**Hand-over after the customer visit: tabletop SCARA robot with its controller built in**

The customer runs small assembly and test cells in its own plants, and its own fitters mend them. It wants one four-axis robot arm for all of these cells, with no separate cabinet. With its sister companies' orders we should plan for 4,000 a year.

What it has to do:
- Reach 400 mm, carry 3 kg and lift over 150 mm.
- Serve trays from 160 mm to full reach, through 115° either side of straight ahead. Nothing is picked behind the base.
- Move the tool at 3.3 m/s in the plane and 0.9 m/s up and down.
- Turn a tool of 0.01 kg m² through half a turn in 0.3 s.
- Press parts home with a steady 89 N.
- Return to a point within ±0.03 mm.

What it has to fit:
- Table: four M8 bolts on a 120 mm square.
- Base, with all that stands out behind it except plugged cables: within 260 x 160 mm.
- Nothing higher than 650 mm above the table. No more than 18 kg, as one fitter lifts it.
- Grippers clamp on a round 16 mm h7 shaft end, with a 10 mm hose up its middle.
- Two 6 mm air lines and one 4 mm line to the outer arm, with five inputs and three outputs for the gripper.
- Single-phase mains, 100 to 240 V, rated 660 VA.

The cells are dry and indoors, at up to 40 °C. They are fenced, so stop and guard circuits must suit ISO 10218-1. A power cut must not drop the load.

Repairs come out of the customer's own pocket. It wants few kinds of spares, no batteries or filters to change, and motors, drive parts and boards that its fitters can replace with hand tools.

It will pay about €7,000 each. That leaves us about €3,200 to make one.

## Design

**What the arm has to carry**

I allow 6 kg for everything beyond the elbow, centred 300 mm from the shoulder, and 1.5 kg for the inner link. With 3 kg at 400 mm, the shoulder bearing sees 11.8 + 17.7 + 1.7 = 31 N m of tilt. Pressing with 89 N at full reach gives 36 N m the other way. The inertia about the shoulder is 3 x 0.4² + 6 x 0.3² + 0.03, about 1.05 kg m².

The links are 225 and 175 mm. With the elbow bent by 141° the shaft comes to 141.6 mm from the shoulder axis, inside the 160 mm asked.

**Two joints, one reducer**

A planetary gear with 3 arc minutes of play would lose 400 x 0.00087 = 0.35 mm at the tool, about six times the 0.06 mm allowed. I take a strain wave unit, size 17, 50:1, whose crossed roller bearing also carries the next link. It bears 64 N m of tilt in motion. The same size serves shoulder and elbow; only the wave generators differ, to suit the two motor shafts.

The shoulder has a 200 W motor of 0.64 N m, enough for the reducer's rated 21 N m. Its peak is held to the reducer's 44 N m, enough for 44 / 1.05 = 42 rad/s² before the rotor's own inertia. The elbow's 100 W motor gives 11 N m, 33 at peak. At 370°/s both turn 370 / 6 x 50 = 3,083 rpm.

I could keep the elbow motor in the base and drive the joint by belt, which would lighten the arm. But the belt would run the length of link 1 and add stretch and another spare. The motor therefore stands on the elbow, inside link 2.

**Lifting and turning one shaft**

A screw beside a separate splined shaft needs a carriage and a wider nose. I buy a hollow shaft with both ball screw and ball spline cut into it: 16 mm outside, 11 mm bore, with a rotating nut for each. The lead is 16 mm. With a 10 mm lead, 0.9 m/s would need 5,400 rpm at the nut and 6,000 at a motor made for 5,000.

The screw nut is driven by a 36:40 belt. A 0.32 N m motor gives 0.32 x 40/36 x 2π / 0.016 = 140 N, about 115 after losses. At 1 m/s it turns 4,167 rpm. When the spline turns, the screw nut must turn with it or the shaft climbs, which takes the motor to 4,648 rpm. That is 35 V of back-EMF on a 48 V bus.

For rotation, half a turn in 0.3 s needs 4π / 0.3² = 140 rad/s², or 1.4 N m, and 1,200°/s at mid-stroke. A 7.5:1 ratio gives 6.5 N m at peak and 2,600°/s. In one belt stage, 18 teeth would need 135 on the nut. At 3 mm pitch that is 129 mm across, in a nose 96 mm wide. Two stages, 20:45 and 18:60, fit. Wheel and pinion are pressed onto a short countershaft on two ball bearings.

All three belts are stock lengths. The motor plates and the countershaft housing slide 1.5 mm either way to tension them.

A spring-applied brake on the lift motor holds about 140 N at the shaft, against less than 40 N of load, as long as the shaft doesn't turn. But with the screw nut held, 40 N on the 16 mm lead tries to turn the shaft with 40 x 0.016 / 2π = 0.1 N m, and without a brake only the drag of the rotation belts and motor would resist that. The rotation motor therefore has the same brake, which holds 0.32 x 7.5 = 2.4 N m at the shaft. It sits between the motor's plate and its pulley and adds 0.1 kg. A button on link 2 releases both.

**Castings where the money is**

Link 1 milled from solid would start as a 313 x 88 x 35 mm block of 2.6 kg, most of it cut away. At 4,000 a year and this cost, a die pays. Link 1 and the link 2 frame are die-cast in A380, and only undersides, seats, posts and holes are milled. Link 1 is open below. With the elbow square, pressing twists it by 89 x 0.175 = 15.6 N m, so crossed diagonal ribs and eight spokes at each hub stiffen its open section. I estimate 22,000 N m/rad, which is 0.12 mm at the tool and still to be measured.

The pedestal is wider inside than at its open rear, so no solid core could be drawn out. It is gravity die-cast in A356 round a sand core. The covers of link 2 are moulded ABS. The upper housing is 2 mm steel, laser-cut and folded, which needs no tooling of its own and can be earthed. Flanges and most small drive parts are turned, and the pulleys come from toothed bar.

**A controller without a fan**

A fan brings a filter, so the bought 48 V supply is one that gives 400 W in still air, and 900 W for 3 s. It stands in the upper housing over floor holes, with vents in the sloping rear face. The braking resistor lies under the vents. Control and I/O boards slide into the pedestal on the rear plate. Each motor carries its own amplifier on an aluminium plate that leads heat into the motor case, so for its three motors only power and one data line cross to the arm.

Stop and guard run on two channels. Each has a force-guided relay that cuts the motor bus and the brakes' 24 V with no program in the way. The encoders keep their position without batteries.

**Getting the loom past two joints**

Leading the loom through the joints means hollow reducers and motors set aside from the axes, and a loom buried in the arm. I take it over the top in a 25 mm bore conduit whose ends swivel on the shoulder and elbow axes, so the span stays 225 mm at every angle. The loom twists by at most 132 + 141 = 273° over 560 mm between two rubber grips. At about 490° a metre, its life in twist is to be tested. All plugs behind the lower grip lie still. Spare length lies in a clipped S in the housing.

**Building and mending**

Shoulder motor, flange and reducer go into the pedestal as one unit from above. Link 1 follows, then link 2 complete with its drives, screwed on from below. Then come the link 2 cover, the housing, the conduit over the loom, the controller from the rear and the housing's side cover.

The link 2 cover is held by eight screws, but the loom passes through it, so taking it right away means unplugging the loom. The lift belt and the second rotation belt encircle the shaft, so the shaft must come out to change them.

**Check against the brief**

- Reach, payload, stroke: met, at 400 mm, 3 kg and 150 mm.
- Work area: met. The straight arm turns 132° each way. At 160 mm and 115° the shaft is 145 mm aside, and the 47.8 mm nose clears the pedestal's ears by 38 mm. Further round, a folded elbow would strike the base, so the controller bars a 230 mm strip behind it.
- Speed: met, at 6.46 x (0.4 + 0.175) = 3.7 m/s and 1.0 m/s.
- Half turn in 0.3 s: met by calculation. At full motor peak the second belt pulls 251 N against a working 240, but this move needs about 50. The rotation amplifier's peak must still be cut from 10.8 to 10.3 A.
- 89 N: met in torque, with 115 N continuous; the lift motor's heat is open, as below.
- ±0.03 mm: to be tested.
- Table bolts and tool shaft: met, at 120 mm square and 16 mm h7, with an 11 mm bore for the 10 mm hose.
- Base: met, at 234 x 142 mm with the inlet cover.
- Height: met, at 584 mm over the conduit.
- Mass: met, at 16 kg.
- Air and signals: met, with three lines, six inputs and four outputs.
- Mains: 100 to 240 V is met. 660 VA for steady work needs an efficiency times power factor of 400 / 660 = 0.61, which the supply's maker must confirm. Peaks of up to 3 s go above it, and the customer must say whether its mains may carry them.
- 40 °C without a fan: to be tested, once the heat of the supply and of the motors under the closed link 2 cover is worked out.
- ISO 10218-1: to be assessed, starting with the performance level of both stop channels.
- Power cut: met by calculation, and to be tested. The lift brake holds 140 N against 40, and the rotation brake 2.4 N m against 0.1. Both hold only through belts, so a broken belt would let the load down. The manual therefore has the shaft fully lowered before anyone reaches under it. But in a power cut the button can't free the brakes to lower it. A prop for the shaft, or a brake on the nuts, is still to be designed.
- Repairs: no batteries or filters, and one reducer size and one 100 W motor cover most drive spares. Hand tools suffice on paper; the work on the belts is to be tried.
- Cost: not costed, the second brake included. Quotes must be set against the €3,200 before the dies are ordered. The castings, shared reducer, stock belts and untooled sheet housing serve it.

design.py (build123d, millimetres) builds the pieces and their assembly, and ends with product, the parts list, where each made piece names the folder of its shop programs. Part 1 of 4:

FILE: design.py
"""Four-axis tabletop SCARA with its controller in the base: 400 mm reach, 3 kg, 150 mm stroke."""

import functools
import math

from build123d import *


# ---------------------------------------------------------------- axes
ARM_1, ARM_2 = 225, 175
J1_RANGE, J2_RANGE, J4_RANGE = 132, 141, 360
J1_STOP, J2_STOP = J1_RANGE + 2.8, J2_RANGE + 4.2
STROKE, OVER_UP, OVER_DOWN = 150, 6.5, 9.3
SHOULDER_POSE, ELBOW_POSE = 12, 113
NOSE = (-ARM_2, 0)  # the shaft in link 2, whose origin is on J2; all heights are from the table

# ---------------------------------------------------------------- threads and fits
PITCH = {2.5: 0.45, 3: 0.5, 4: 0.7, 5: 0.8, 8: 1.25}
TAP_DRILL = {3: 2.5, 4: 3.3, 5: 4.2, 8: 6.8}
CLEAR = {3: 3.4, 4: 4.5, 5: 5.5}
DRILL_POINT = 140
RUN_OUT = 3  # pitches drilled beyond a blind thread
SLIP = 0.03  # comes off every spigot
PRESS = 0.04
DOWEL_PRESS = 0.02  # an undersize reamer, where the fit alone keeps an m6 dowel in
LEAD_IN = 0.5
# Screws in the links, stops and drives take thread locker. M3 in 2 mm sheet has four full threads and is tightened to 0.6 N m, M4 to 1.2.
# Screws that bear on plastic are tightened to 0.2 N m (M3) and 0.4 (M4), without thread locker; M3 on boards and in brass to 0.5.
BELOW = (Align.CENTER, Align.CENTER, Align.MAX)
ABOVE = (Align.CENTER, Align.CENTER, Align.MIN)


def polar(r, angle, about=(0, 0)):
    return (about[0] + r * math.cos(math.radians(angle)), about[1] + r * math.sin(math.radians(angle)))


def circle_of(d, count, start=0, about=(0, 0)):
    return [polar(d / 2, start + 360 * k / count, about) for k in range(count)]


def pair(x, y):
    return [(x, -y), (x, y)]


def at_height(points, z):
    return [(x, y, z) for x, y in points]


def slope(angle):
    return math.tan(math.radians(angle))


def heading(a, b):
    return math.degrees(math.atan2(b[1] - a[1], b[0] - a[0]))


# ---------------------------------------------------------------- sketches and features that many pieces use
def outline(discs, inset=0.0, z=0.0):
    """The face inside a string drawn counter-clockwise round discs (x, y, r); a negative r is a hollow corner."""
    discs = [(x, y, r - inset) for x, y, r in discs]
    normals = [heading(a, b) - math.degrees(math.acos((a[2] - b[2]) / math.dist(a[:2], b[:2]))) for a, b in zip(discs, discs[1:] + discs[:1])]
    edges = []
    for k, disc in enumerate(discs):
        start, end, after = normals[k - 1], normals[k], discs[(k + 1) % len(discs)]
        sweep = (end - start) % 360 if disc[2] > 0 else -((start - end) % 360)
        edges.append(Edge.make_three_point_arc(*[(*polar(disc[2], start + sweep * f, disc), z) for f in (0, 0.5, 1)]))
        edges.append(Edge.make_line((*polar(disc[2], end, disc), z), (*polar(after[2], end, after), z)))
    return Face(Wire(edges))


def both_sides(discs):
    """Discs of the +y side, from front to rear, and their mirror images."""
    inner = discs[discs[0][1] == 0 : len(discs) - (discs[-1][1] == 0)]
    return [(x, -y, r) for x, y, r in discs] + inner[::-1]


def oblong(x0, x1, y0, y1, r):
    return [(x0 + r, y0 + r, r), (x1 - r, y0 + r, r), (x1 - r, y1 - r, r), (x0 + r, y1 - r, r)]


def cell(corners, margin, r):
    """Discs of radius r in the corners of a convex, counter-clockwise polygon, so far inside its sides."""
    discs = []
    for before, corner, after in zip(corners[-1:] + corners, corners, corners[1:] + corners):
        half = (heading(corner, before) - heading(corner, after)) % 360 / 2
        discs.append((*polar((margin + r) / math.sin(math.radians(half)), heading(corner, after) + half, corner), r))
    return discs


def polygon(points, plane=Plane.XY):
    return Face(Wire.make_polygon([plane.from_local_coords(p) for p in points]))


def rounded(points):
    """A polygon whose corners (x, y, r) have that radius."""
    face = polygon([p[:2] for p in points])
    for x, y, r in [p for p in points if len(p) > 2]:
        face = face.fillet_2d(r, [face.vertices().sort_by_distance((x, y, 0))[0]])
    return face if face.normal_at().Z > 0 else -face


def turned(outside, inside=()):
    """The half section of a round piece, from its (diameter, z) corners, both lists rising in z."""
    inside = inside or [(0, outside[0][1]), (0, outside[-1][1])]
    return polygon([(d / 2, z) for d, z in [*outside, *inside[::-1]]], Plane.XZ)


def step(d, z0, z1, low=0.0, high=0.0):
    """One diameter of such a list, its ends chamfered; negative chamfers open a bore."""
    return [(d - 2 * low, z0)] * bool(low) + [(d, z0 + abs(low)), (d, z1 - abs(high))] + [(d - 2 * high, z1)] * bool(high)


def ruled(*faces):
    return Solid.make_loft([face.outer_wire() for face in faces], ruled=True)


def drafted(discs, z0, z1, draft, inset=0.0):
    """An outline that has its size at z0 and narrows toward z1."""
    return ruled(outline(discs, inset, z0), outline(discs, inset + abs(z1 - z0) * slope(draft), z1))


def cone(centre, d0, z0, z1, draft):
    """A boss or core of diameter d0 at z0 that widens toward z1 (narrows, with a negative draft)."""
    way = math.copysign(1, z1 - z0)
    return Solid.make_cone(d0 / 2, d0 / 2 + abs(z1 - z0) * slope(draft), abs(z1 - z0), Plane((*centre, z0), z_dir=(0, 0, way)))


def rod(centre, d, z0, z1):
    return Solid.make_cylinder(d / 2, abs(z1 - z0), Plane((*centre, min(z0, z1))))


def brick(x0, x1, y0, y1, z0, z1):
    return Solid.make_box(x1 - x0, y1 - y0, z1 - z0, Plane((x0, y0, z0)))


def eased(solid, r, end):
    """The solid with the edges of its lowest (0) or highest (-1) face rounded."""
    return solid.fillet(r, solid.faces().sort_by(Axis.Z)[end].edges())


def blended(a, b, r):
    """Two solids joined, with a radius along their seam."""
    whole = a.fuse(b).solid()
    return whole.fillet(r, new_edges(a, b, combined=whole))


def drilled_depth(size, depth):
    return depth + RUN_OUT * PITCH[size]


class TappedHole(BasePartObject):
    """A blind thread with the drilled hole under it."""

    def __init__(self, size, depth):
        core, floor = TAP_DRILL[size], -drilled_depth(size, depth)
        corners = [(0, 0), (size / 2, 0), (size / 2, -depth), (core / 2, -depth), (core / 2, floor), (0, floor - core / 2 / slope(DRILL_POINT / 2))]
        super().__init__(Solid.revolve(polygon(corners, Plane.XZ), 360, Axis.Z), mode=Mode.SUBTRACT)


class Seat(BasePartObject):
    """A bore with a flat floor and a lead-in."""

    def __init__(self, d, depth, lead=LEAD_IN):
        super().__init__(Solid.revolve(turned(step(d, -depth, 0, high=-lead)), 360, Axis.Z), mode=Mode.SUBTRACT)


def under(points, z):
    """Places for holes that enter from below."""
    return [Location((x, y, z), (180, 0, 0)) for x, y in points]


# ---------------------------------------------------------------- link 2 cover
COVER_WALL = 2.5
FRAME_Z, COVER_HIGH = 236.2, 176.5
COVER_RIM, SKIRT_TOP, SHOULDER, COVER_TOP = 239, 270, 272, FRAME_Z + COVER_HIGH
COVER_HALF, NOSE_R, COVER_TAIL = 64.75, 47.8, 74.6
FLANK_TAPER, FLANK_DRAFT, BACK_LEAN = 10, 2.7, 10
SKIRT_IN, SKIRT_TAIL, BODY_IN, BODY_TAIL = 1, 71.7, 3.3, 67.5
CREASE = [(-223, 286), (-215.4, 310), (-208, 323), (-198, 332.5), (-184, 340), (-166.5, 347), (-141, 356.4), (-103, 370), (-63, 381.4), (-31, 389.6), (0, 396), (30, 399.6), (80, 401)]
HUMP_TOP = [(-72, 0, 40), (-104.5, 32, 7), (62, 32, 7)]
HUMP_FOOT, HUMP_PLANE = [(-106, 0, 40), (-101, 33.5, 17.5), (56, 39, 17.5)], ((-146, 348), (46, 392))
TOWER_D, TOWER_TOP = 44, 384
GUARD_D, GUARD_Z = 35, 375  # a lip in the tower that passes the collar but no finger
FLARE_TOP, FLARE_Z = [(-175.6, 0, 20), (-174.6, 0.6, 19.5)], 365
FLARE_FOOT, FLARE_PLANE = [(-173, 0, 36.5), (-165, 16, 23)], ((-210, 316), (-142, 349))
GROOVE_SCREWS, GROOVE_FLOOR = pair(-140, 45.7), SHOULDER + 0.2
TOP_SCREWS = pair(-100, 27.3) + pair(27.4, 27.3)
BACK_SCREW_Y, BACK_SCREW_Z = 19.5, 280
WINDOW = [(-102, 19), (-92, 29), (15, 29), (23, 20), (44, 20), (47, 17), (BODY_TAIL, 17)]
SLOT_END, ROOF_BLEND, EDGE_R = 275, 6, 2
COVER_ROOT_R, GROOVE_ROOT_R = COVER_WALL / 2, 1  # in the inside corners


def cover_plan(tail, inset=0.0, corner=6.0):
    """Plan of link 2, drawn in by inset, with its flat back at x = tail."""
    widest, x = (-42, 0, COVER_HALF - inset), tail - corner
    y = (widest[2] - corner - (x - widest[0]) * math.sin(math.radians(FLANK_TAPER))) / math.cos(math.radians(FLANK_TAPER))
    return both_sides([(*NOSE, NOSE_R - inset), (-63, COVER_HALF - 300, 300 - inset), widest, (x, y, corner)])


def back_at(z):
    """x of the cover's leaning back."""
    return BODY_TAIL - (z - SHOULDER) * slope(BACK_LEAN)


def leaning(discs, inset, low, high):
    """An outline lying on the plane through two (x, z) points."""
    angle = heading(low, high)
    stretched = [((x - low[0]) / math.cos(math.radians(angle)), y, r) for x, y, r in discs]
    return Location((low[0], 0, low[1]), (0, -angle, 0)) * outline(stretched, inset)


def cover_roof(w):
    """All that lies under the creased roof, its hump and the shaft's tower, w inside the skin."""
    curve = Edge.make_spline([Vector(x, -80, z) for x, z in CREASE])
    spots = [curve.param_at_point((x, -80, z)) for x, z in CREASE]
    line = Edge.make_spline([curve.position_at(t) + curve.tangent_at(t).cross(Vector(0, -w, 0)) for t in spots])
    a, b = line.position_at(0), line.position_at(1)
    roof = Solid.extrude(Face(Wire([line, *Wire.make_polygon([b, (b.X, -80, 230), (a.X, -80, 230), a], close=False).edges()])), (0, 160, 0))
    hump = ruled(leaning(both_sides(HUMP_FOOT), 1.2 * w, *HUMP_PLANE), outline(both_sides(HUMP_TOP), 0.75 * w, COVER_TOP - w))
    flare = ruled(leaning(both_sides(FLARE_FOOT), 1.2 * w, *FLARE_PLANE), outline(both_sides(FLARE_TOP), 1.2 * w, FLARE_Z))
    tower = cone(NOSE, TOWER_D - 2 * w - 0.6, GUARD_Z if w else TOWER_TOP, 335, 1)
    for feature in (eased(hump, 3 - 0.7 * w, -1), flare, eased(tower, COVER_ROOT_R, -1) if w else tower):
        roof = blended(roof, feature, ROOF_BLEND + w)
    return roof


@functools.cache
def cover_form(w):
    """The cover as a solid, w inside its skin."""
    top, drop = COVER_TOP + 12, w / 2
    flanks = ruled(
        outline(cover_plan(COVER_TAIL - w, w, 8 - w), z=COVER_RIM - drop),
        outline(cover_plan(SKIRT_TAIL - w, SKIRT_IN + w, 7 - w), z=SKIRT_TOP - drop),
        outline(cover_plan(BODY_TAIL - w + drop * slope(BACK_LEAN), BODY_IN + w, 5 - w), z=SHOULDER - drop),
        outline(cover_plan(back_at(top) - w, BODY_IN + w + (top - SHOULDER) * slope(FLANK_DRAFT), 5 - w), z=top),
    )
    roof = cover_roof(w)
    form = (flanks & roof).solid()
    form = form.fillet(COVER_ROOT_R if w else EDGE_R, [*new_edges(flanks, roof, combined=form)] + [e for e in form.edges() if abs(e.center().Z - SKIRT_TOP + drop) < 0.01])
    for x, y in GROOVE_SCREWS:
        low, high = ([(x, y, r + w), (x, y + math.copysign(24, y), flare + w)] for r, flare in ((5.5, 18), (8, 17)))
        groove = ruled(outline(low, z=GROOVE_FLOOR - w), outline(high, z=FLARE_Z))
        grooved = form.cut(groove).solid()
        form = grooved.fillet(GROOVE_ROOT_R, new_edges(form, groove, combined=grooved)) if w else grooved
    return form


def cover_windows():
    """The opening for the connector plate, which runs on down the back to pass the conduit, the tower's mouth, and the holes of the upright screws."""
    corners = [(x, -y) for x, y in WINDOW] + WINDOW[::-1]
    window = ruled(polygon([(x, y - math.copysign(2, y)) for x, y in corners], Plane.XY.offset(SLOT_END)), polygon(corners, Plane.XY.offset(COVER_TOP + 1)))
    mouth = [cone(NOSE, GUARD_D, GUARD_Z - 1, TOWER_TOP, 2), eased(cone(NOSE, TOWER_D - 2 * COVER_WALL - 0.8, GUARD_Z + COVER_WALL, TOWER_TOP + 1, 1.5), COVER_ROOT_R, 0)]
    return [window, *mouth, *[rod(p, CLEAR[4], COVER_TOP - 5, COVER_TOP + 1) for p in TOP_SCREWS], *[rod(p, CLEAR[4], SHOULDER - 5, SHOULDER + 1) for p in GROOVE_SCREWS]]


BACK = Plane((back_at(BACK_SCREW_Z), 0, BACK_SCREW_Z), x_dir=(0, 1, 0), z_dir=(1, 0, slope(BACK_LEAN)))
BACK_SCREWS = [(-BACK_SCREW_Y, 0), (BACK_SCREW_Y, 0)]


@functools.cache
def make_link_2_cover():
    with BuildPart() as part:
        add(cover_form(0))
        add([cover_form(COVER_WALL), *cover_windows()], mode=Mode.SUBTRACT)
        with Locations(BACK), Locations(*BACK_SCREWS):
            Hole(CLEAR[4] / 2, 2 * COVER_WALL)
    return part.part


# ---------------------------------------------------------------- pedestal
REAR, FOOT_FRONT, FOOT_HALF, FOOT_THICK = 145, -35, 70, 8
BOLT_SQUARE, BOLT_HOLE, BOLT_FROM_REAR = 120, 9, 45  # the table's standard face: four M8
FOOT_BOLTS = pair(REAR - BOLT_FROM_REAR - BOLT_SQUARE, BOLT_SQUARE / 2) + pair(REAR - BOLT_FROM_REAR, BOLT_SQUARE / 2)
FOOT_DOWELS, DOWEL_HOLE, FOOT_EARTH = pair(-6.5, BOLT_SQUARE / 2), 6, (REAR - 24, 65)
BOLT_SEAT_Z, BOLT_SEAT_WIDE, RELIEF_HALF, RELIEF_DEEP = 7, 18, 44, 2
KNEE_Z, BELLY_Z, J1_SEAT_Z, DECK_Z, SHELF_UNDER, SHELF_Z, EAR_TOP = 17, 145, 181, 189.5, 229.5, 236.5, 251.3
PLAN_LOW = [(45, 0, 80), (-4, 20, 30), (66, 50.8 - 900, 900), (150, 49.5, 1)]
PLAN_HIGH = [(0, 0, 52.4), (-1.2, 1, 51.1), (66, 59 - 300, 300), (150, 49.5, 1)]
EAR_FRONT, EAR_IN, EAR_OUT, NECK_BACK = 67, 51.5, 58.7, 123  # the ears stand 1.5 off the housing: room for its bends, its coat and its screws' float
BASE_WALL, FRONT_WALL, BASE_FLOOR, DECK_WALL, SEAT_THICK = 4.5, 7.5, 11, 8, 11
CAST_DRAFT, CAST_STOCK = 1.5, 1.5
J1_FLANGE_D, J1_SPIGOT_D, J1_RECESS_D, DECK_STEP = 104, 86, 106, 14
J1_FLANGE_SCREWS = circle_of(94, 8, 22.5)
SHELF_SCREWS, SHELF_WINDOW = pair(89, 12) + pair(135, 28), (98, REAR + 12, -20, 20)  # open to the rear, so that the leads slide in with the controller
REAR_SCREWS = [(y, z) for z in (8, 225) for y in (-44.5, 44.5)]
J1_BOLT_R, J2_BOLT_R, STOP_HEAD = 82.5, 47, 13
PAD_THICK, J1_PAD_LEFT, J2_PAD_LEFT = 5, 3, 2  # the pads are met just past the working range, and are squeezed to these at the stop angles
POCKET_FLOOR, POCKET_IN = 177, 74
SEAT_THREAD, REAR_THREAD, STOP_THREAD = 7, 9, 18
SHELF_THREAD, SHELF_BOSS_D, SHELF_BOSS_DRAFT = 10, 11, 20  # bosses under the shelf take the housing's M5 screws


def across(corners, half=90):
    """A side view (x, z), drawn out to both sides of the parting with its draft."""
    face = rounded(corners)
    face = Plane.XZ.location * face
    halves = [Solid.extrude_taper(f, f.normal_at() * half, CAST_DRAFT) for f in (face, -face)]
    return halves[0].fuse(halves[1])


def roofed(z, way, x0=-80, x1=170):
    """All above (way 1) or below (-1) a face at z that falls away from the parting by the draft."""
    edge = z - way * 90 * slope(CAST_DRAFT)
    return Solid.extrude(polygon([(-90, edge), (0, z), (90, edge), (90, z + way * 300), (-90, z + way * 300)], Plane.YZ.offset(x0)), (x1 - x0, 0, 0))


def stop_pocket(side, grow=0.0):
    """The V in the deck's edge that the J1 stop screw runs into."""
    wall = -STOP_HEAD / 2 - J1_PAD_LEFT - grow
    corners = [(POCKET_IN - grow, wall), (120, wall), (120, 30), (POCKET_IN - grow, 30)]
    pocket = Solid.extrude(polygon([(r, side * t) for r, t in corners], Plane.XY.offset(POCKET_FLOOR - 4 - grow)), (0, 0, 25 + grow))
    return pocket.rotate(Axis.Z, side * (180 - J1_STOP)) & roofed(POCKET_FLOOR + 1.4 - grow, 1)


def pedestal_trunk(w, z0, z1):
    plans = [(PLAN_LOW, z0), (PLAN_LOW, KNEE_Z), (PLAN_HIGH, BELLY_Z), (PLAN_HIGH, z1)]
    return ruled(*[outline(both_sides(plan[:-1] + [(plan[-1][0] + 4 * w, plan[-1][1] - w, 1 + w)]), w, z) for plan, z in plans])


def pedestal_neck(w, z0, z1):
    """The wedge that link 1 swings past, with the cheeks behind it."""
    def plan(tip, back, half, z):
        return outline(both_sides([(tip + 12, 0, 12), (back + 4, half - 8, 8), (150 + 4 * w, half - 8, 8)]), w, z)
    return ruled(plan(74.5, NECK_BACK + 2, 51.2, z0), plan(70.5, NECK_BACK, 56, 211), plan(EAR_FRONT + 0.6, NECK_BACK - 2, EAR_OUT - 0.2, z1))


@functools.cache
def pedestal_outside():
    """The pedestal as the two die halves form it, with stock on sole, rear face and ears."""
    with BuildPart() as part:
        trunk = pedestal_trunk(0, 4, DECK_Z + 4).cut(roofed(DECK_Z + 0.3, 1)).solid()
        add(trunk.fillet(2, [e for e in trunk.edges() if e.bounding_box().min.Z > J1_SEAT_Z and abs(e.center().Y) > 1]))
        add([stop_pocket(side) for side in (-1, 1)], mode=Mode.SUBTRACT)
        add(pedestal_neck(0, DECK_Z - 5, SHELF_UNDER + 4))
        add(across([(EAR_FRONT - 1, SHELF_UNDER - 1, 3), (155, SHELF_UNDER - 1), (155, EAR_TOP + 3), (EAR_FRONT - 1, EAR_TOP + 3)], EAR_OUT))
        corners = [(FOOT_FRONT - 1.5, 0), (FOOT_FRONT, -48, 12), (-29, -FOOT_HALF, 10), (150, -FOOT_HALF), (150, FOOT_HALF), (84, FOOT_HALF), (80, FOOT_HALF + 1.5)]
        corners += [(31, FOOT_HALF + 1.5), (27, FOOT_HALF), (-29, FOOT_HALF, 10), (FOOT_FRONT, 48, 12)]
        sole = brick(-70, 160, -89, 89, -4, 12).cut(roofed(FOOT_THICK + 1.6, 1), roofed(-CAST_STOCK - 1.6, -1)).solid()
        foot = blended(trunk, sole, 3) & Solid.extrude(rounded(corners).translate((0, 0, -4)), (0, 0, KNEE_Z + 2))
        seats = [Solid.extrude(outline([(x, y, BOLT_SEAT_WIDE / 2), (x, 1.5 * y, BOLT_SEAT_WIDE / 2 + 1)], z=4), (0, 0, 8)) & roofed(BOLT_SEAT_Z + 1.5, 1) for x, y in FOOT_BOLTS]
        add(foot.cut(*seats))
        behind = [(REAR + CAST_STOCK + 1.5, 0), (REAR + CAST_STOCK - 0.85, -90), (200, -90), (200, 90), (REAR + CAST_STOCK - 0.85, 90)]
        extrude(polygon(behind, Plane.XY.offset(-10)), 300, dir=(0, 0, 1), mode=Mode.SUBTRACT)
    return part.part


@functools.cache
def pedestal_core():
    """The sand core: the room inside, with its prints through the rear, the J1 bore and between the ears."""
    with BuildPart() as part:
        add(pedestal_trunk(FRONT_WALL, BASE_FLOOR, DECK_Z - DECK_WALL))
        board_room = Solid.extrude(polygon([(20, -36), (75, -60), (190, -60), (190, 60), (75, 60), (20, 36)]), (0, 0, DECK_Z))
        add(pedestal_trunk(BASE_WALL, BASE_FLOOR, DECK_Z - DECK_WALL) & board_room)
        add([cone((0, 0), 2 * 56, J1_SEAT_Z - SEAT_THICK, DECK_Z, 20), *[stop_pocket(side, BASE_WALL) for side in (-1, 1)]], mode=Mode.SUBTRACT)
        add(pedestal_neck(BASE_WALL + 1, DECK_Z - 12, SHELF_UNDER))
        add([cone(p, SHELF_BOSS_D, SHELF_Z - SHELF_THREAD, SHELF_UNDER + 1, SHELF_BOSS_DRAFT) for p in SHELF_SCREWS], mode=Mode.SUBTRACT)
        with Locations(Plane.YZ.offset(REAR - 16)), Locations(*REAR_SCREWS):
            Cylinder(5.5, 16 + 2 * CAST_STOCK, align=ABOVE, mode=Mode.SUBTRACT)
        add(rod((0, 0), J1_SPIGOT_D - 2 * CAST_STOCK, J1_SEAT_Z - 2 * SEAT_THICK, DECK_Z + 20))
        add(rod((0, 0), J1_RECESS_D - 2 * CAST_STOCK, J1_SEAT_Z + CAST_STOCK, DECK_Z + 20))
        add(brick(-60, DECK_STEP - CAST_STOCK, -60, 60, J1_SEAT_Z + CAST_STOCK, DECK_Z + 20))
        extrude(outline(oblong(*SHELF_WINDOW, 6), z=SHELF_UNDER - 2), 15, dir=(0, 0, 1))
        add(brick(EAR_FRONT - 8, REAR + 12, CAST_STOCK - EAR_IN, EAR_IN - CAST_STOCK, SHELF_Z + CAST_STOCK, EAR_TOP + 15))
    return part.part


@functools.cache
def make_pedestal():
    with BuildPart() as part:
        add(pedestal_outside())
        add(pedestal_core(), mode=Mode.SUBTRACT)
        add(brick(-80, REAR, -90, 90, 0, EAR_TOP), mode=Mode.INTERSECT)
        add([brick(-80, 160, -RELIEF_HALF, RELIEF_HALF, -1, RELIEF_DEEP), brick(55, 160, -EAR_IN, EAR_IN, SHELF_Z, 260)], mode=Mode.SUBTRACT)
        add([rod((0, 0), J1_RECESS_D, J1_SEAT_Z, DECK_Z + 5), brick(-60, DECK_STEP, -60, 60, J1_SEAT_Z, DECK_Z + 5)], mode=Mode.SUBTRACT)
        with Locations((0, 0, J1_SEAT_Z)):
            Seat(J1_SPIGOT_D, SEAT_THICK + 2)
        with Locations(*at_height(J1_FLANGE_SCREWS, J1_SEAT_Z)):
            TappedHole(4, SEAT_THREAD)
        add([rod(p, 5, SHELF_Z - SHELF_THREAD, SHELF_Z) for p in SHELF_SCREWS], mode=Mode.SUBTRACT)
        for points, d in ((FOOT_BOLTS, BOLT_HOLE), (FOOT_DOWELS, DOWEL_HOLE), ([FOOT_EARTH], 4)):
            add([rod(p, d, 0, FOOT_THICK + 2) for p in points], mode=Mode.SUBTRACT)
        with Locations(Plane.YZ.offset(REAR)), Locations(*REAR_SCREWS):
            TappedHole(4, REAR_THREAD)
    return part.part


# ---------------------------------------------------------------- link 1
LINK_UNDER, LINK_THICK, LINK_HALF, LINK_END_R, LINK_WAIST = 192.3, 35, 40, 44, 29
LINK_TOP = LINK_UNDER + LINK_THICK
LINK_WALL, LINK_ROOF, LINK_RIB, DIE_STOCK = 4.5, 5.5, 4, 0.5
GEAR_LONG, OUTPUT_D, OUTPUT_SEAT, OUTPUT_SCREWS = 37, 50, 1.5, 27  # strain wave unit, size 17
J1_GEAR_Z = 176
J1_OUTPUT_Z, J2_OUTPUT_Z = J1_GEAR_Z + GEAR_LONG, LINK_TOP - OUTPUT_SEAT
J2_GEAR_Z, HUB_FLOOR, HUB_D, HEAD_POCKET_D = J2_OUTPUT_Z + GEAR_LONG, 7, 56, 44
ELBOW_AT, J1_BOLT, J2_BOLT = (-ARM_1, 0), (-J1_BOLT_R, 0), (J2_BOLT_R - ARM_1, 0)
RIB_PITCH = ARM_1 - 2 * J1_BOLT_R  # diagonal ribs take the twist of a load on the bent elbow; they cross on the middle line
RIB_CROSSINGS = [RIB_PITCH * (1 - k) - J1_BOLT_R for k in range(4)]
SPOKES, GEAR_ROOM_D, SCREW_WELL_D = 8, 65, 41  # spokes lead that twist into each hub
DOWEL, DOWEL_LONG, OUTPUT_DOWEL = 4, 10, polar(18, 30)  # pressed into the bare link, and a slip fit in the units, whose bearings take no press force
LINK_DOWELS = [OUTPUT_DOWEL, (OUTPUT_DOWEL[0] - ARM_1, -OUTPUT_DOWEL[1])]


def link_1_pockets():
    """What the lower die forms: a round room at each end, and diamonds and triangles between the ribs."""
    low, roof, half, pitch = LINK_UNDER - 1, LINK_TOP - LINK_ROOF, LINK_HALF - LINK_WALL + 0.3 + LINK_RIB / 2, RIB_PITCH / 2
    rooms = [eased(cone(p, 2 * (LINK_END_R - LINK_WALL), low, roof, -1.2), 1.5, -1) for p in ((0, 0), ELBOW_AT)]
    hubs = [cone((0, 0), HUB_D, J1_OUTPUT_Z - OUTPUT_SEAT - DIE_STOCK, roof + 1, 3), cone(ELBOW_AT, HUB_D, J2_OUTPUT_Z - HUB_FLOOR - DIE_STOCK, roof + 1, 3)]
    hubs[1] = hubs[1].fuse(cone(ELBOW_AT, SCREW_WELL_D + 2 * LINK_RIB, low - 1, roof, 1.2))
    wells = [cone((0, 0), GEAR_ROOM_D, J1_OUTPUT_Z - 1, low - 2, 1.2), cone(ELBOW_AT, SCREW_WELL_D, J2_OUTPUT_Z - HUB_FLOOR - DIE_STOCK, low - 2, 1.2)]
    spokes = [[drafted([(*polar(r, 360 * (k + 0.5) / SPOKES, p), LINK_RIB / 2) for r in (OUTPUT_D / 2 - 1, LINK_END_R)], low - 1, roof + 1, -1.2) for k in range(SPOKES)] for p in ((0, 0), ELBOW_AT)]
    rooms = [*rooms[0].cut(hubs[0], *[s.cut(wells[0]) for s in spokes[0]]).solids(), *rooms[1].cut(hubs[1], *spokes[1]).solids(), wells[1]]
    bosses = [cone(p, 14, low - 1, roof + 1, 1.2) for p in (J1_BOLT, J2_BOLT)]
    bosses += [cone(p, 2 * (LINK_END_R - LINK_WALL + LINK_RIB), low - 1, roof + 1, 1.2) for p in ((0, 0), ELBOW_AT)]
    tips = [drafted(oblong(x - 30, x + 30, -LINK_END_R, LINK_END_R, 2), low - 1, roof + 1, -1.2) for x in (0, -ARM_1)]  # the die's steel ends blunt between ring and wall
    cells = [[(x, 0), (x - pitch, half), (x - RIB_PITCH, 0), (x - pitch, -half)] for x in RIB_CROSSINGS[:-1]]
    cells += [[(x, 0), (x + side * pitch, side * half), (x - side * pitch, side * half)] for x in RIB_CROSSINGS for side in (-1, 1)]
    for corners in cells:
        pocket = eased(drafted(cell(corners, LINK_RIB / 2, 2.5), low, roof, 1.2), 1.5, -1).cut(*tips).cut(*bosses)
        rooms.append(max(pocket.solids(), key=lambda s: s.volume))
    return rooms + [cone(J1_BOLT, 6.4, low, LINK_TOP - 6, -1.2), cone((0, 0), OUTPUT_D - 1.4, J1_OUTPUT_Z - DIE_STOCK, J1_OUTPUT_Z - 3, 5)]


@functools.cache
def link_1_casting():
    waists = [(x, LINK_HALF + 40, -40) for x in (LINK_WAIST - ARM_1, -LINK_WAIST)]
    with BuildPart() as part:
        add(eased(drafted(both_sides([(*ELBOW_AT, LINK_END_R), *waists, (0, 0, LINK_END_R)]), LINK_UNDER - DIE_STOCK, LINK_TOP, 1, -0.3), 1.5, -1))
        add(link_1_pockets(), mode=Mode.SUBTRACT)
        add(cone((0, 0), HEAD_POCKET_D - 1, J1_OUTPUT_Z + HUB_FLOOR + DIE_STOCK, LINK_TOP + 1, 3), mode=Mode.SUBTRACT)
        add([cone(ELBOW_AT, OUTPUT_D - 1.4, J2_OUTPUT_Z + DIE_STOCK, LINK_TOP + 1, 5), cone(J2_BOLT, 6.4, LINK_TOP + 1, LINK_UNDER + 4, -1.2)], mode=Mode.SUBTRACT)
    return part.part


@functools.cache
def make_link_1():
    with BuildPart() as part:
        add(link_1_casting())
        split(bisect_by=Plane.XY.offset(LINK_UNDER))
        hub_face = J1_OUTPUT_Z - OUTPUT_SEAT
        add([rod((0, 0), HUB_D + 3, hub_face - 2, hub_face), rod(ELBOW_AT, SCREW_WELL_D - 0.6, J2_OUTPUT_Z - HUB_FLOOR - 2, J2_OUTPUT_Z - HUB_FLOOR)], mode=Mode.SUBTRACT)
        add(rod((0, 0), HEAD_POCKET_D, J1_OUTPUT_Z + HUB_FLOOR, LINK_TOP), mode=Mode.SUBTRACT)
        with Locations(*under([(0, 0)], hub_face), (*ELBOW_AT, LINK_TOP)):
            Seat(OUTPUT_D, OUTPUT_SEAT, 0.3)
        add([rod(p, CLEAR[5], LINK_UNDER, LINK_TOP) for c in ((0, 0), ELBOW_AT) for p in circle_of(OUTPUT_SCREWS, 6, 0, c)], mode=Mode.SUBTRACT)
        add([rod(p, DOWEL - DOWEL_PRESS, LINK_UNDER, LINK_TOP) for p in LINK_DOWELS], mode=Mode.SUBTRACT)
        with Locations(*under([J1_BOLT], LINK_UNDER), (*J2_BOLT, LINK_TOP)):
            TappedHole(8, STOP_THREAD)
    return part.part


# ---------------------------------------------------------------- belt drives of link 2, all
BELT_PITCH, BELT_BACK, CORD_OVER_RIM = 3, 1.2, 0.38
GROOVE_DEEP, GROOVE_R, FLANK_R, FLANK_ASIDE, LAND_R = 1.14, 0.85, 1.52, 0.61, 0.25  # the 3GT tooth, of belts and pulley bar alike
TEETH = {"J3 motor": 36, "screw nut": 40, "J4 motor": 20, "counter wheel": 45, "counter pinion": 18, "spline nut": 60}
BELTS = {"J3": ("J3 motor", "screw nut", 315), "J4 first": ("J4 motor", "counter wheel", 210), "J4 second": ("counter pinion", "spline nut", 243)}
BELT_WIDE = {"J3": 9, "J4 first": 9, "J4 second": 12}  # 20 N a mm at work; at the motors' peak they pull 56, 100 and 250 N, and each span is set to half of that
FACE_WIDE, SECOND_WIDE, RIM_THICK, RIM_OVER, RIM_SEAT = 10.5, 13, 1, 2.5, {"J3 motor": 28, "J4 motor": 15.5}
LEAD, GEAR_RATIO = 16, 50


def pitch_r(wheel):
    return TEETH[wheel] * BELT_PITCH / (2 * math.pi)


def tip_d(wheel):
    return round(2 * (pitch_r(wheel) - CORD_OVER_RIM), 2)


def centres(belt):
    """The centre distance that a stock belt length gives."""
    small, large, length = BELTS[belt]
    straight = length - math.pi * (pitch_r(small) + pitch_r(large))
    return (straight + math.sqrt(straight**2 - 8 * (pitch_r(large) - pitch_r(small)) ** 2)) / 4


J3_LINE, COUNTER_LINE, J4_LINE = 13.8, -8, -18.8
J3_AT = polar(centres("J3"), J3_LINE, NOSE)
COUNTER_AT = polar(centres("J4 second"), COUNTER_LINE, NOSE)
J4_AT = polar(centres("J4 first"), J4_LINE, COUNTER_AT)

# the ball screw spline, size 1616, and where its nuts lie
SHAFT_D, SHAFT_BORE, SHAFT_LONG, SHAFT_TOP = 16, 11, 330, 490.7  # the tool's standard face: 16 h7
COLLAR_D, COLLAR_THICK, LOWER_COLLAR_Z = 30, 10, 191
RING_D, RING_FLANGE_D, RING_FLANGE, RING_SCREWS = 48, 64, 6, circle_of(56, 4, 45)
SCREW_NUT_D, SCREW_NUT_LONG, SCREW_NUT_PILOT, SCREW_NUT_SCREWS = 32, 40, 20, circle_of(25, 4, 45)
SPLINE_NUT_D, SPLINE_NUT_LONG, SPLINE_NUT_SCREWS = 36, 50, circle_of(30, 4, 45)
PILOT_LONG = 1.5
SCREW_NUT_Z = SHAFT_TOP - COLLAR_THICK - STROKE - OVER_DOWN - SCREW_NUT_LONG
SPLINE_NUT_Z = LOWER_COLLAR_Z + COLLAR_THICK + OVER_UP
SPLINE_SEAT_Z, NUT_PLATE_Z, NUT_PLATE_THICK = 246.5, 299, 6
J3_TEETH_Z, FIRST_TEETH_Z, SECOND_TEETH_Z = SCREW_NUT_Z - FACE_WIDE, 245.2, 256.3
J3_PLATE_Z, J4_PLATE_Z, PLATE_THICK = 284, 272, 3
BRAKE_POST, BRAKE_D, BRAKE_THICK, BRAKE_EAR, BRAKE_HUB, BRAKE_HUB_LONG = 16, 39, 14, 2, 12, 6.2
BRAKE_Z = J3_PLATE_Z - BRAKE_POST
BRAKE_SCREWS = [polar(24, J3_LINE + a) for a in (-90, 0, 90)]
J4_BRAKE_TURN, J4_BRAKE_SCREWS = -90 - J3_LINE, [polar(24, a - 90) for a in (-90, 0, 90)]  # J4's brake hangs from its plate, with no ear toward J3's

# ---------------------------------------------------------------- link 2 frame
FRAME_IN, FRAME_TAIL, FRAME_RIM_Z, FRAME_WALL, FRAME_FLOOR, FRAME_STEP = 3.3, 69, 262, 3.3, 4, -33
FLOOR_Z, NOSE_BOSS_D, NOSE_BOSS_Z, NOSE_ROOM_D = FRAME_Z + FRAME_FLOOR, 70.4, 253, 65
GEAR_BODY_D, GEAR_FLANGE_D, GEAR_FLANGE, GEAR_SCREWS = 63, 79, 8, circle_of(71, 6)
J2_SEAT_Z, POST_D = J2_GEAR_Z - GEAR_FLANGE, 8
NUT_POSTS = pair(NOSE[0], 36.2) + pair(-148.5, 34)
J3_POSTS, J4_POSTS = [(-95, 49.5), (-68, 49.8), (-105, 22)], [(-76, -51.7), (-52, -51.7), (-48, 0)]
FOOT_POSTS, BRACKET_POSTS, BLOCK_SCREWS = pair(56, 33), [(-30, 50.5), (-19, 50.5)], pair(-46, 11)
POSTS = [(NUT_POSTS, NUT_PLATE_Z), (J3_POSTS, J3_PLATE_Z), (J4_POSTS, J4_PLATE_Z), (FOOT_POSTS + BRACKET_POSTS, FRAME_RIM_Z)]
POST_THREAD, GEAR_THREAD, LOWER_THREAD = 10, 11, 7
COUNTER_HOLE, COUNTER_PAD, COUNTER_SCREWS, TAKE_UP = 24, 45, pair(0, 16), 3  # slots let each belt's far end move 1.5 either way
NUT_DOWELS, BLOCK_DOWEL_AT, BLOCK_DOWEL, BLOCK_DOWEL_LONG = pair(-161.5, 35), J4_POSTS[2], 6, 12
# ribs (from, to, top): walls that tie the nut posts together, spokes round the J2 seat, and diagonals under the drives
SIDE_RIBS = [(NUT_POSTS[1], NUT_POSTS[3], NUT_PLATE_Z - 3), (NUT_POSTS[3], (-151, 46.3), FRAME_RIM_Z - 1), ((0, 33), (0, 52), J2_SEAT_Z - 2), ((-23, 24), (-52, 58), J2_SEAT_Z - 2)]
FRAME_RIBS = SIDE_RIBS + [((a[0], -a[1]), (b[0], -b[1]), top) for a, b, top in SIDE_RIBS]
FRAME_RIBS += [((33, 0), (64, 0), J2_SEAT_Z - 2), ((-33, 0), J4_POSTS[2], J2_SEAT_Z - 2), (J4_POSTS[2], J3_POSTS[2], 252), (J4_POSTS[2], J3_POSTS[1], 252)]
FRAME_RIBS += [(J3_POSTS[2], J3_POSTS[0], 252), (J3_POSTS[2], NUT_POSTS[3], 257), (NUT_POSTS[2], J4_POSTS[0], FRAME_RIM_Z - 1)]
FRAME_RIB = 3.6


def moved(points, by):
    return [(x + by[0], y + by[1]) for x, y in points]


def slot(centre, angle, d=CLEAR[4], long=TAKE_UP):
    return [(*polar(-long / 2, angle, centre), d / 2), (*polar(long / 2, angle, centre), d / 2)]


def frame_underside():
    """What the lower die forms: the raised rear floor, the spline nut's room, the J2 bore and the lead for the stop block's dowel."""
    low = FRAME_Z - DIE_STOCK - 1
    return [
        ruled(outline(oblong(FRAME_STEP, 90, -70, 70, 2), z=low), outline(oblong(FRAME_STEP + 0.5, 90, -70, 70, 2), z=COVER_RIM)),
        cone(NOSE, NOSE_ROOM_D - 0.6, low, SPLINE_SEAT_Z - DIE_STOCK, -2),
        cone(NOSE, RING_D - 0.8, SPLINE_SEAT_Z - 1, NOSE_BOSS_Z, -2),
        cone((0, 0), GEAR_BODY_D - 0.6, COVER_RIM - 1, J2_SEAT_Z + DIE_STOCK, -1.5),
        cone(BLOCK_DOWEL_AT, BLOCK_DOWEL - 0.8, low, FRAME_Z + BLOCK_DOWEL_LONG / 2 + 1.5, -2),
    ]


@functools.cache
def frame_casting():
    plan, low = cover_plan(FRAME_TAIL, FRAME_IN), FRAME_Z - DIE_STOCK
    with BuildPart() as part:
        body = drafted(plan, low, FRAME_RIM_Z, 1.5)
        add(body)
        room = eased(drafted(plan, FRAME_RIM_Z + 1, FLOOR_Z, 2, FRAME_WALL + 0.4), 1, 0)
        add(room.cut(drafted(oblong(FRAME_STEP - 4, 90, -70, 70, 2), low, COVER_RIM + FRAME_FLOOR, 10)), mode=Mode.SUBTRACT)
        add([cone(NOSE, NOSE_BOSS_D, NOSE_BOSS_Z, low + 1, 1.5), cone((0, 0), GEAR_BODY_D + 8, J2_SEAT_Z + DIE_STOCK, low + 1, 1.5)])
        add(cone(COUNTER_AT, COUNTER_PAD - 2, FLOOR_Z + DIE_STOCK, low + 1, 5))
        for points, top in POSTS + [(GEAR_SCREWS, J2_SEAT_Z), (GROOVE_SCREWS, GROOVE_FLOOR - COVER_WALL - DIE_STOCK)]:
            add([cone(p, POST_D, top + DIE_STOCK, low + 1, 0.8) for p in points])
        add([cone(p, POST_D, NUT_PLATE_Z + DIE_STOCK, low + 1, 0.8) for p in NUT_DOWELS] + [cone(BLOCK_DOWEL_AT, 2 * BLOCK_DOWEL, FLOOR_Z + 7, low + 1, 1.5)])
        add([drafted([(*a, FRAME_RIB / 2), (*b, FRAME_RIB / 2)], top, low + 1, -0.8) for a, b, top in FRAME_RIBS])
        add([cone(p, 9, FLOOR_Z + 3.5, low + 1, 1.5) for p in pair(-154, 30.5)])  # keeps the die's steel short between the nose's boss and these walls
        beside_wall = NUT_POSTS[:2] + GROOVE_SCREWS + J3_POSTS[:2] + J4_POSTS[:2] + BRACKET_POSTS + FOOT_POSTS
        add([drafted([(x, y, 3.2), (x, 1.4 * y, 3.2)], FRAME_RIM_Z - 1, low + 1, -0.8) & body for x, y in beside_wall])
        add(frame_underside(), mode=Mode.SUBTRACT)
    return part.part


@functools.cache
def make_link_2_frame():
    with BuildPart() as part:
        add(frame_casting())
        split(bisect_by=Plane.XY.offset(FRAME_Z))
        for points, top in POSTS:
            add([rod(p, POST_D + 2, top, top + 1) for p in points], mode=Mode.SUBTRACT)
            with Locations(*at_height(points, top)):
                TappedHole(4, POST_THREAD)
        with Locations(*at_height(GROOVE_SCREWS, GROOVE_FLOOR - COVER_WALL)):
            TappedHole(4, POST_THREAD)
        add([rod((0, 0), GEAR_FLANGE_D + 3, J2_SEAT_Z, J2_SEAT_Z + 1), rod(COUNTER_AT, COUNTER_PAD, FLOOR_Z, FLOOR_Z + 1)], mode=Mode.SUBTRACT)
        with Locations((0, 0, J2_SEAT_Z)):
            Seat(GEAR_BODY_D, J2_SEAT_Z - FRAME_Z)
        with Locations(*at_height(GEAR_SCREWS, J2_SEAT_Z)):
            TappedHole(4, GEAR_THREAD)
        add(rod(NOSE, NOSE_ROOM_D, FRAME_Z, SPLINE_SEAT_Z), mode=Mode.SUBTRACT)
        with Locations(*under([NOSE], SPLINE_SEAT_Z)):
            Seat(RING_D, NOSE_BOSS_Z - SPLINE_SEAT_Z + 1)
        add([rod(p, 4, SPLINE_SEAT_Z, NOSE_BOSS_Z) for p in moved(RING_SCREWS, NOSE)], mode=Mode.SUBTRACT)
        with Locations(*under(NUT_POSTS[:2], FRAME_Z)):
            TappedHole(3, LOWER_THREAD)
        add([rod(p, CLEAR[4], FRAME_Z, FLOOR_Z + 0.1) for p in BLOCK_SCREWS] + [rod(BLOCK_DOWEL_AT, BLOCK_DOWEL - DOWEL_PRESS, FRAME_Z, FRAME_Z + BLOCK_DOWEL_LONG / 2 + 2)], mode=Mode.SUBTRACT)
        for p, d in [(COUNTER_AT, COUNTER_HOLE), *[(p, CLEAR[4]) for p in moved(COUNTER_SCREWS, COUNTER_AT)]]:
            extrude(outline(slot(p, COUNTER_LINE, d), z=FRAME_Z), FRAME_FLOOR + 0.1, dir=(0, 0, 1), mode=Mode.SUBTRACT)
        add([rod(p, POST_D + 2, NUT_PLATE_Z, NUT_PLATE_Z + 1) for p in NUT_DOWELS] + [rod(p, DOWEL, NUT_PLATE_Z - DOWEL_LONG / 2 - 2, NUT_PLATE_Z) for p in NUT_DOWELS], mode=Mode.SUBTRACT)
    return part.part


# ---------------------------------------------------------------- lower cover, about the shaft
LOWER_WALL, LOWER_END, LOWER_MOUTH, LOWER_TAIL, LOWER_TAIL_Z, LOWER_SEAT_Z, LOWER_KNEE_Z = 2, 204, 33, 75, 229.5, 233.7, 227.5
LOWER_SCREWS = moved(NUT_POSTS[:2], (ARM_2, 0))
LOWER_ROOT_R = LOWER_WALL / 2  # in the inside corners


def lower_form(w):
    top, knee = FRAME_Z + w, LOWER_KNEE_Z + w / 2
    cup = Solid.revolve(turned([(44 - 2 * w, LOWER_END + w), (44.6 - 2 * w, 217.6 + w / 2), (59.2 - 2 * w, 222.3 + w / 2), (60 - 2 * w, top)]), 360, Axis.Z)
    wing = [(-2, 0, 26), (0, -30, 12), (2, 0, 26), (0, 30, 12)]
    wings = ruled(outline([(-1, 0, 19), (0, -7, 13.5), (1, 0, 19), (0, 7, 13.5)], 1.2 * w, 218 + w), outline(wing, w + 0.3, knee), outline(wing, w, top))
    tail = drafted(oblong(4, LOWER_TAIL, -32, 32, 9), top, LOWER_TAIL_Z + w, 3, w)
    keel = ruled(outline([(0, 0, 20), (22, 0, 8)], 1.2 * w, 222.8 + w), outline([(0, 0, 25), (44, 0, 12)], 1.2 * w, LOWER_TAIL_Z + 0.5 + w))
    notches = [drafted([(x, y, 3.6 + w), (x, 1.5 * y, 5 + w)], LOWER_SEAT_Z + 3 * w, 215, -2) for x, y in LOWER_SCREWS]
    floor, root, shoulder, _ = cup.edges().filter_by(GeomType.CIRCLE).sort_by(Axis.Z)
    cup = cup.fillet(LOWER_ROOT_R, [floor, root, shoulder] if w else [root])
    if w:
        tail = eased(tail, LOWER_ROOT_R, 0)
    body = cup.fuse(wings).fuse(tail).fuse(keel).solid()
    form = body.cut(*notches).solid()
    if w:
        knees = [e for e in form.edges().filter_by(Plane.XY) if abs(e.center().Z - knee) < 0.01]
        form = form.fillet(LOWER_ROOT_R, knees + [e for e in new_edges(body, *notches, combined=form) if e.center().Z < FRAME_Z])
    return form


def lower_windows():
    return [cone((0, 0), LOWER_MOUTH, LOWER_END - 1, LOWER_END + LOWER_WALL + 1, -2), *[rod(p, CLEAR[3], LOWER_SEAT_Z - 1, FRAME_Z + 1) for p in LOWER_SCREWS]]


@functools.cache
def make_lower_cover():
    with BuildPart() as part:
        add(lower_form(0))
        add([lower_form(LOWER_WALL), *lower_windows()], mode=Mode.SUBTRACT)
    return part.part


# ---------------------------------------------------------------- bought: servo motors with batteryless encoders
# The flange's face is z = 0, the shaft points to -z, the amplifier goes on the +x side.
MOTOR = {
    200: dict(side=60, long=56, flange=6, pilot=50, circle=70, screw=5, shaft=14, out=30, bearing=(15, 32, 9), rotor=28),
    100: dict(side=40, long=55, flange=5, pilot=30, circle=46, screw=3, shaft=8, out=25, bearing=(10, 22, 6), rotor=17),
}
MOTOR_PILOT, SHAFT_FLAT, ENCODER_D, ENCODER_LONG, COIL_Z, AMP_SCREW_Z = 2.5, 0.5, 38, 22, (14, 43), (9, 50)
ENCODER_GLAND, POWER_GLAND = (8, 0), (6, 7)
SHAFT_SHOULDER, SEAL_WALL, SEAL_WIDE = 3, 4.5, 4  # the oil seal in the pilot runs on the journal, whose end is the shoulder for every hub
KEY, KEY_DEEP, KEY_LONG, KEY_Z, KEYWAY_TO = 3, 1.8, 18, -14, 5.4  # DIN 6885 in the 8 mm shafts; the 14 mm shaft has a flat
END_WASHER, END_THREAD, HUB_END = (3.2, 11, 1.5), 8, MOTOR[100]["out"] + 0.2  # hubs stand past the shaft's end, so that its screw draws them onto the shoulder


def motor_screws(watts):
    return circle_of(MOTOR[watts]["circle"], 4, 45)


def motor_bearing_z(watts):
    return (2, MOTOR[watts]["long"] - 2 - MOTOR[watts]["bearing"][2])

def seal_size(watts):
    journal = MOTOR[watts]["bearing"][0]
    return journal, journal + 2 * SEAL_WALL, SEAL_WIDE


def keyway(z0, z1):
    return brick(0, KEYWAY_TO, -KEY / 2, KEY / 2, z0, z1)


@functools.cache
def make_motor_key():
    with BuildPart() as part:
        with BuildSketch(Plane.YZ.offset(MOTOR[100]["shaft"] / 2 - KEY_DEEP)), Locations((0, KEY_Z)):
            SlotOverall(KEY_LONG, KEY, rotation=90)
        extrude(amount=KEY)
    return part.part


@functools.cache
def make_motor_case(watts):
    m = MOTOR[watts]
    with BuildPart() as part:
        with BuildSketch():
            RectangleRounded(m["side"], m["side"], m["side"] / 10)
        extrude(amount=m["long"])
        Cylinder((m["pilot"] - SLIP) / 2, MOTOR_PILOT, align=BELOW)
        relief = 0.9 * m["screw"] + 0.6
        for p in motor_screws(watts):
            extrude(outline([(*p, relief), (2 * p[0], 2 * p[1], 2.5 * relief)], z=m["flange"]), m["long"], dir=(0, 0, 1), mode=Mode.SUBTRACT)
        add([rod(p, CLEAR[m["screw"]], 0, m["flange"]) for p in motor_screws(watts)], mode=Mode.SUBTRACT)
        add(rod((0, 0), seal_size(watts)[1], -MOTOR_PILOT, SEAL_WIDE - MOTOR_PILOT), mode=Mode.SUBTRACT)
        add([rod((0, 0), m["bearing"][0] + 2, -3, m["long"]), rod((0, 0), m["bearing"][1], 2, m["long"] - 2), rod((0, 0), m["side"] - 6, *COIL_Z)], mode=Mode.SUBTRACT)
        with Locations(Plane.YZ.offset(m["side"] / 2)), Locations(*[(0, z) for z in AMP_SCREW_Z]):
            Hole(1.5, 6)
    return part.part


@functools.cache
def make_motor_stator(watts):
    m = MOTOR[watts]
    with BuildPart() as part:
        with BuildSketch(Plane.XY.offset(COIL_Z[0])):
            Circle(m["side"] / 2 - 3)
            Circle(m["rotor"] / 2 + 0.5, mode=Mode.SUBTRACT)
            with PolarLocations(m["rotor"] / 2 + 2, 12):
                Rectangle(6, 1.2, mode=Mode.SUBTRACT)
        extrude(amount=COIL_Z[1] - COIL_Z[0])
    return part.part


@functools.cache
def make_motor_rotor(watts):
    m = MOTOR[watts]
    journal, (front, rear) = m["bearing"][0] - 0.01, motor_bearing_z(watts)
    shoulder = [(journal + 3, front + m["bearing"][2]), (journal + 3, COIL_Z[0] + 3), *step(m["rotor"], COIL_Z[0] + 3, COIL_Z[1] - 3), (journal + 3, COIL_Z[1] - 3), (journal + 3, rear)]
    with BuildPart() as part:
        revolve(turned([*step(m["shaft"] - 0.02, -m["out"], -SHAFT_SHOULDER, 0.5), *step(journal, -SHAFT_SHOULDER, front + m["bearing"][2]), *shoulder, *step(journal, rear, m["long"] - 2), *step(6, m["long"] - 2, m["long"] + 10)]), Axis.Z)
        if watts == 200:
            add(brick(m["shaft"] / 2 - SHAFT_FLAT, 20, -10, 10, -m["out"], -5), mode=Mode.SUBTRACT)
        else:
            add([make_motor_key(), rod((0, 0), 3, -m["out"], END_THREAD - m["out"])], mode=Mode.SUBTRACT)
    return part.part


@functools.cache
def make_ring(bore, d, wide, edge=0.3):
    with BuildPart() as part:
        revolve(turned(step(d, 0, wide, edge, edge), step(bore, 0, wide)), Axis.Z)
    return part.part


@functools.cache
def make_encoder_case():
    with BuildPart() as part:
        revolve(turned(step(ENCODER_D, 0, ENCODER_LONG, high=1.5), [*step(ENCODER_D - 4, 0, 11), (0, 11), (0, ENCODER_LONG)]), Axis.Z)
        add([rod(p, 6, ENCODER_LONG - 1, ENCODER_LONG + 2) for p in (ENCODER_GLAND, POWER_GLAND)])
    return part.part


@functools.cache
def make_encoder_disc():
    with BuildPart() as part:
        revolve(turned([*step(11, 2, 8.5), *step(30, 8.5, 10)], step(6, 2, 10)), Axis.Z)
    return part.part


# ---------------------------------------------------------------- bought: strain wave unit, size 17, 50:1, cup type
# The flange's input face is z = 0, the output points to +z. The pilot on that face is the size's standard one: 48 h7.
GEAR_PILOT, GEAR_PILOT_LONG, SPLINE_D, CUP_LONG, ROLLER_D, WAVE_HUB, WAVE_SCREW_Z = 48, 2, 44, 23, 55, 24, 9.5
DOWEL_SLIP, DOWEL_END_ROOM = 0.02, 1  # the output's pin hole: 4 F8


@functools.cache
def make_circular_spline():
    with BuildPart() as part:
        revolve(turned([*step(GEAR_PILOT - SLIP, -GEAR_PILOT_LONG, 0), *step(GEAR_FLANGE_D - SLIP, 0, GEAR_FLANGE, 0.5, 0.5)], step(SPLINE_D, -GEAR_PILOT_LONG, GEAR_FLANGE)), Axis.Z)
        add([rod(p, CLEAR[4], 0, GEAR_FLANGE) for p in GEAR_SCREWS], mode=Mode.SUBTRACT)
    return part.part


@functools.cache
def make_roller_outer_ring():
    race = [(OUTPUT_D + 0.06, CUP_LONG), (OUTPUT_D + 0.06, 25), (ROLLER_D, 27.5), (OUTPUT_D + 0.06, 30), (OUTPUT_D + 0.06, 32), *step(57, 32, GEAR_LONG - 2)]
    with BuildPart() as part:
        revolve(turned(step(GEAR_BODY_D - SLIP, GEAR_FLANGE, GEAR_LONG - 2, high=0.5), [*step(OUTPUT_D + 2, GEAR_FLANGE, CUP_LONG), *race]), Axis.Z)
    return part.part


@functools.cache
def make_output_ring():
    d = OUTPUT_D - SLIP
    with BuildPart() as part:
        revolve(turned([(d, CUP_LONG), (d, 25.1), (ROLLER_D - 0.2, 27.5), (d, 29.9), *step(d, 32, GEAR_LONG, high=0.3)]), Axis.Z)
        with Locations((0, 0, GEAR_LONG)):
            Hole(5, 3)
            with Locations(OUTPUT_DOWEL):
                Seat(DOWEL + DOWEL_SLIP, DOWEL_LONG / 2 + DOWEL_END_ROOM, 0.3)
            with PolarLocations(OUTPUT_SCREWS / 2, 6):
                Hole(2.5, 11)
    return part.part


@functools.cache
def make_flexspline():
    with BuildPart() as part:
        revolve(turned([*step(SPLINE_D - 0.1, 0, GEAR_FLANGE), *step(SPLINE_D - 0.8, GEAR_FLANGE, CUP_LONG - 1.5), *step(27, CUP_LONG - 1.5, CUP_LONG)], [*step(SPLINE_D - 1.6, 0, CUP_LONG - 2), (0, CUP_LONG - 2), (0, CUP_LONG)]), Axis.Z)
    return part.part


@functools.cache
def make_wave_generator(watts):
    """Its hub stands on the motor shaft's shoulder: J1's is locked by a set screw, J2's is keyed."""
    low, high = SHAFT_SHOULDER - FLANGE_THICK, HUB_END - FLANGE_THICK
    with BuildPart() as part:
        outside = [*step(MOTOR[watts]["shaft"] + 6, low, 0.3), *step(SPLINE_D - 1.7, 0.3, 6.5, 0.3, 0.3), *step(WAVE_HUB, 6.5, high)]
        revolve(turned(outside, step(MOTOR[watts]["shaft"], low, high, -0.2)), Axis.Z)
        if watts == 200:
            with Locations(Plane.YZ.offset(WAVE_HUB / 2)), Locations((0, WAVE_SCREW_Z)):
                Hole(2, WAVE_HUB / 2)
        else:
            add(keyway(low, high), mode=Mode.SUBTRACT)
    return part.part


# ---------------------------------------------------------------- motor flanges, in the unit's frame
FLANGE_THICK, FLANGE_TOP, FLANGE_BORE_D, FLANGE_BORE_DEEP, MOTOR_THREAD = 12, 191.5, 8, 4.5, 6
O_RING, SMALL_O_RING, O_CORD, O_DEEP = 54, 33, 1.5, 1.15  # one ring on each face of a flange keeps the grease in
SEAT_AT, RIM_AT = J1_SEAT_Z - J1_GEAR_Z, FLANGE_TOP - J1_GEAR_Z
J1_FLANGE_OUT = [*step(J1_SPIGOT_D - SLIP, -FLANGE_THICK, SEAT_AT, 1), *step(J1_FLANGE_D, SEAT_AT, RIM_AT, high=0.5)]
J1_FLANGE_IN = [*step(MOTOR[200]["pilot"], -FLANGE_THICK, 0, -0.5), *step(GEAR_FLANGE_D, 0, RIM_AT, high=-0.5)]
J2_FLANGE_OUT = step(GEAR_FLANGE_D, -FLANGE_THICK, 0, 0.5, 0.5)
J2_FLANGE_IN = [*step(MOTOR[100]["pilot"], -FLANGE_THICK, -2.5, -0.5), *step(GEAR_PILOT, -2.5, 0, high=-0.5)]


def groove_walls(ring):
    return ring - 0.4, ring + 2 * O_CORD + 0.8


def o_ring_groove(ring, z):
    inner, outer = groove_walls(ring)
    return turned(step(outer, z, z + O_DEEP), step(inner, z, z + O_DEEP))


@functools.cache
def make_j1_flange():
    with BuildPart() as part:
        revolve(turned(J1_FLANGE_OUT, J1_FLANGE_IN), Axis.Z)
        revolve([o_ring_groove(O_RING, -O_DEEP), o_ring_groove(O_RING, -FLANGE_THICK)], Axis.Z, mode=Mode.SUBTRACT)
        add([rod(p, d, -FLANGE_THICK, 0) for points, d in ((GEAR_SCREWS, 4), (motor_screws(200), 5)) for p in points], mode=Mode.SUBTRACT)
        with Locations(*at_height(J1_FLANGE_SCREWS, RIM_AT)):
            CounterBoreHole(CLEAR[4] / 2, FLANGE_BORE_D / 2, FLANGE_BORE_DEEP, RIM_AT - SEAT_AT)
    return part.part


@functools.cache
def make_j2_flange():
    with BuildPart() as part:
        revolve(turned(J2_FLANGE_OUT, J2_FLANGE_IN), Axis.Z)
        revolve([o_ring_groove(O_RING, -O_DEEP), o_ring_groove(SMALL_O_RING, -FLANGE_THICK)], Axis.Z, mode=Mode.SUBTRACT)
        add([rod(p, CLEAR[4], -FLANGE_THICK, 0) for p in GEAR_SCREWS], mode=Mode.SUBTRACT)
        with Locations(*under(motor_screws(100), -FLANGE_THICK)):
            TappedHole(3, MOTOR_THREAD)
    return part.part


# ---------------------------------------------------------------- pulleys: teeth from z = 0
STAKE_OVER, STAKE_HIGH, PULLEY_HUB, WASHER_WELL = 0.6, 0.4, 14, END_WASHER[1] + 0.5
# each motor pulley and its brake's hub fill the shaft from the end washer up to the shoulder; J3's hub lies below the pulley, J4's above it
PULLEY_ENDS = {
    "J3 motor": (BRAKE_Z - J3_TEETH_Z, J3_PLATE_Z + PLATE_THICK - SHAFT_SHOULDER - J3_TEETH_Z),
    "J4 motor": (J4_PLATE_Z + PLATE_THICK - HUB_END - FIRST_TEETH_Z, J4_PLATE_Z + PLATE_THICK - SHAFT_SHOULDER - BRAKE_HUB_LONG - FIRST_TEETH_Z),
}
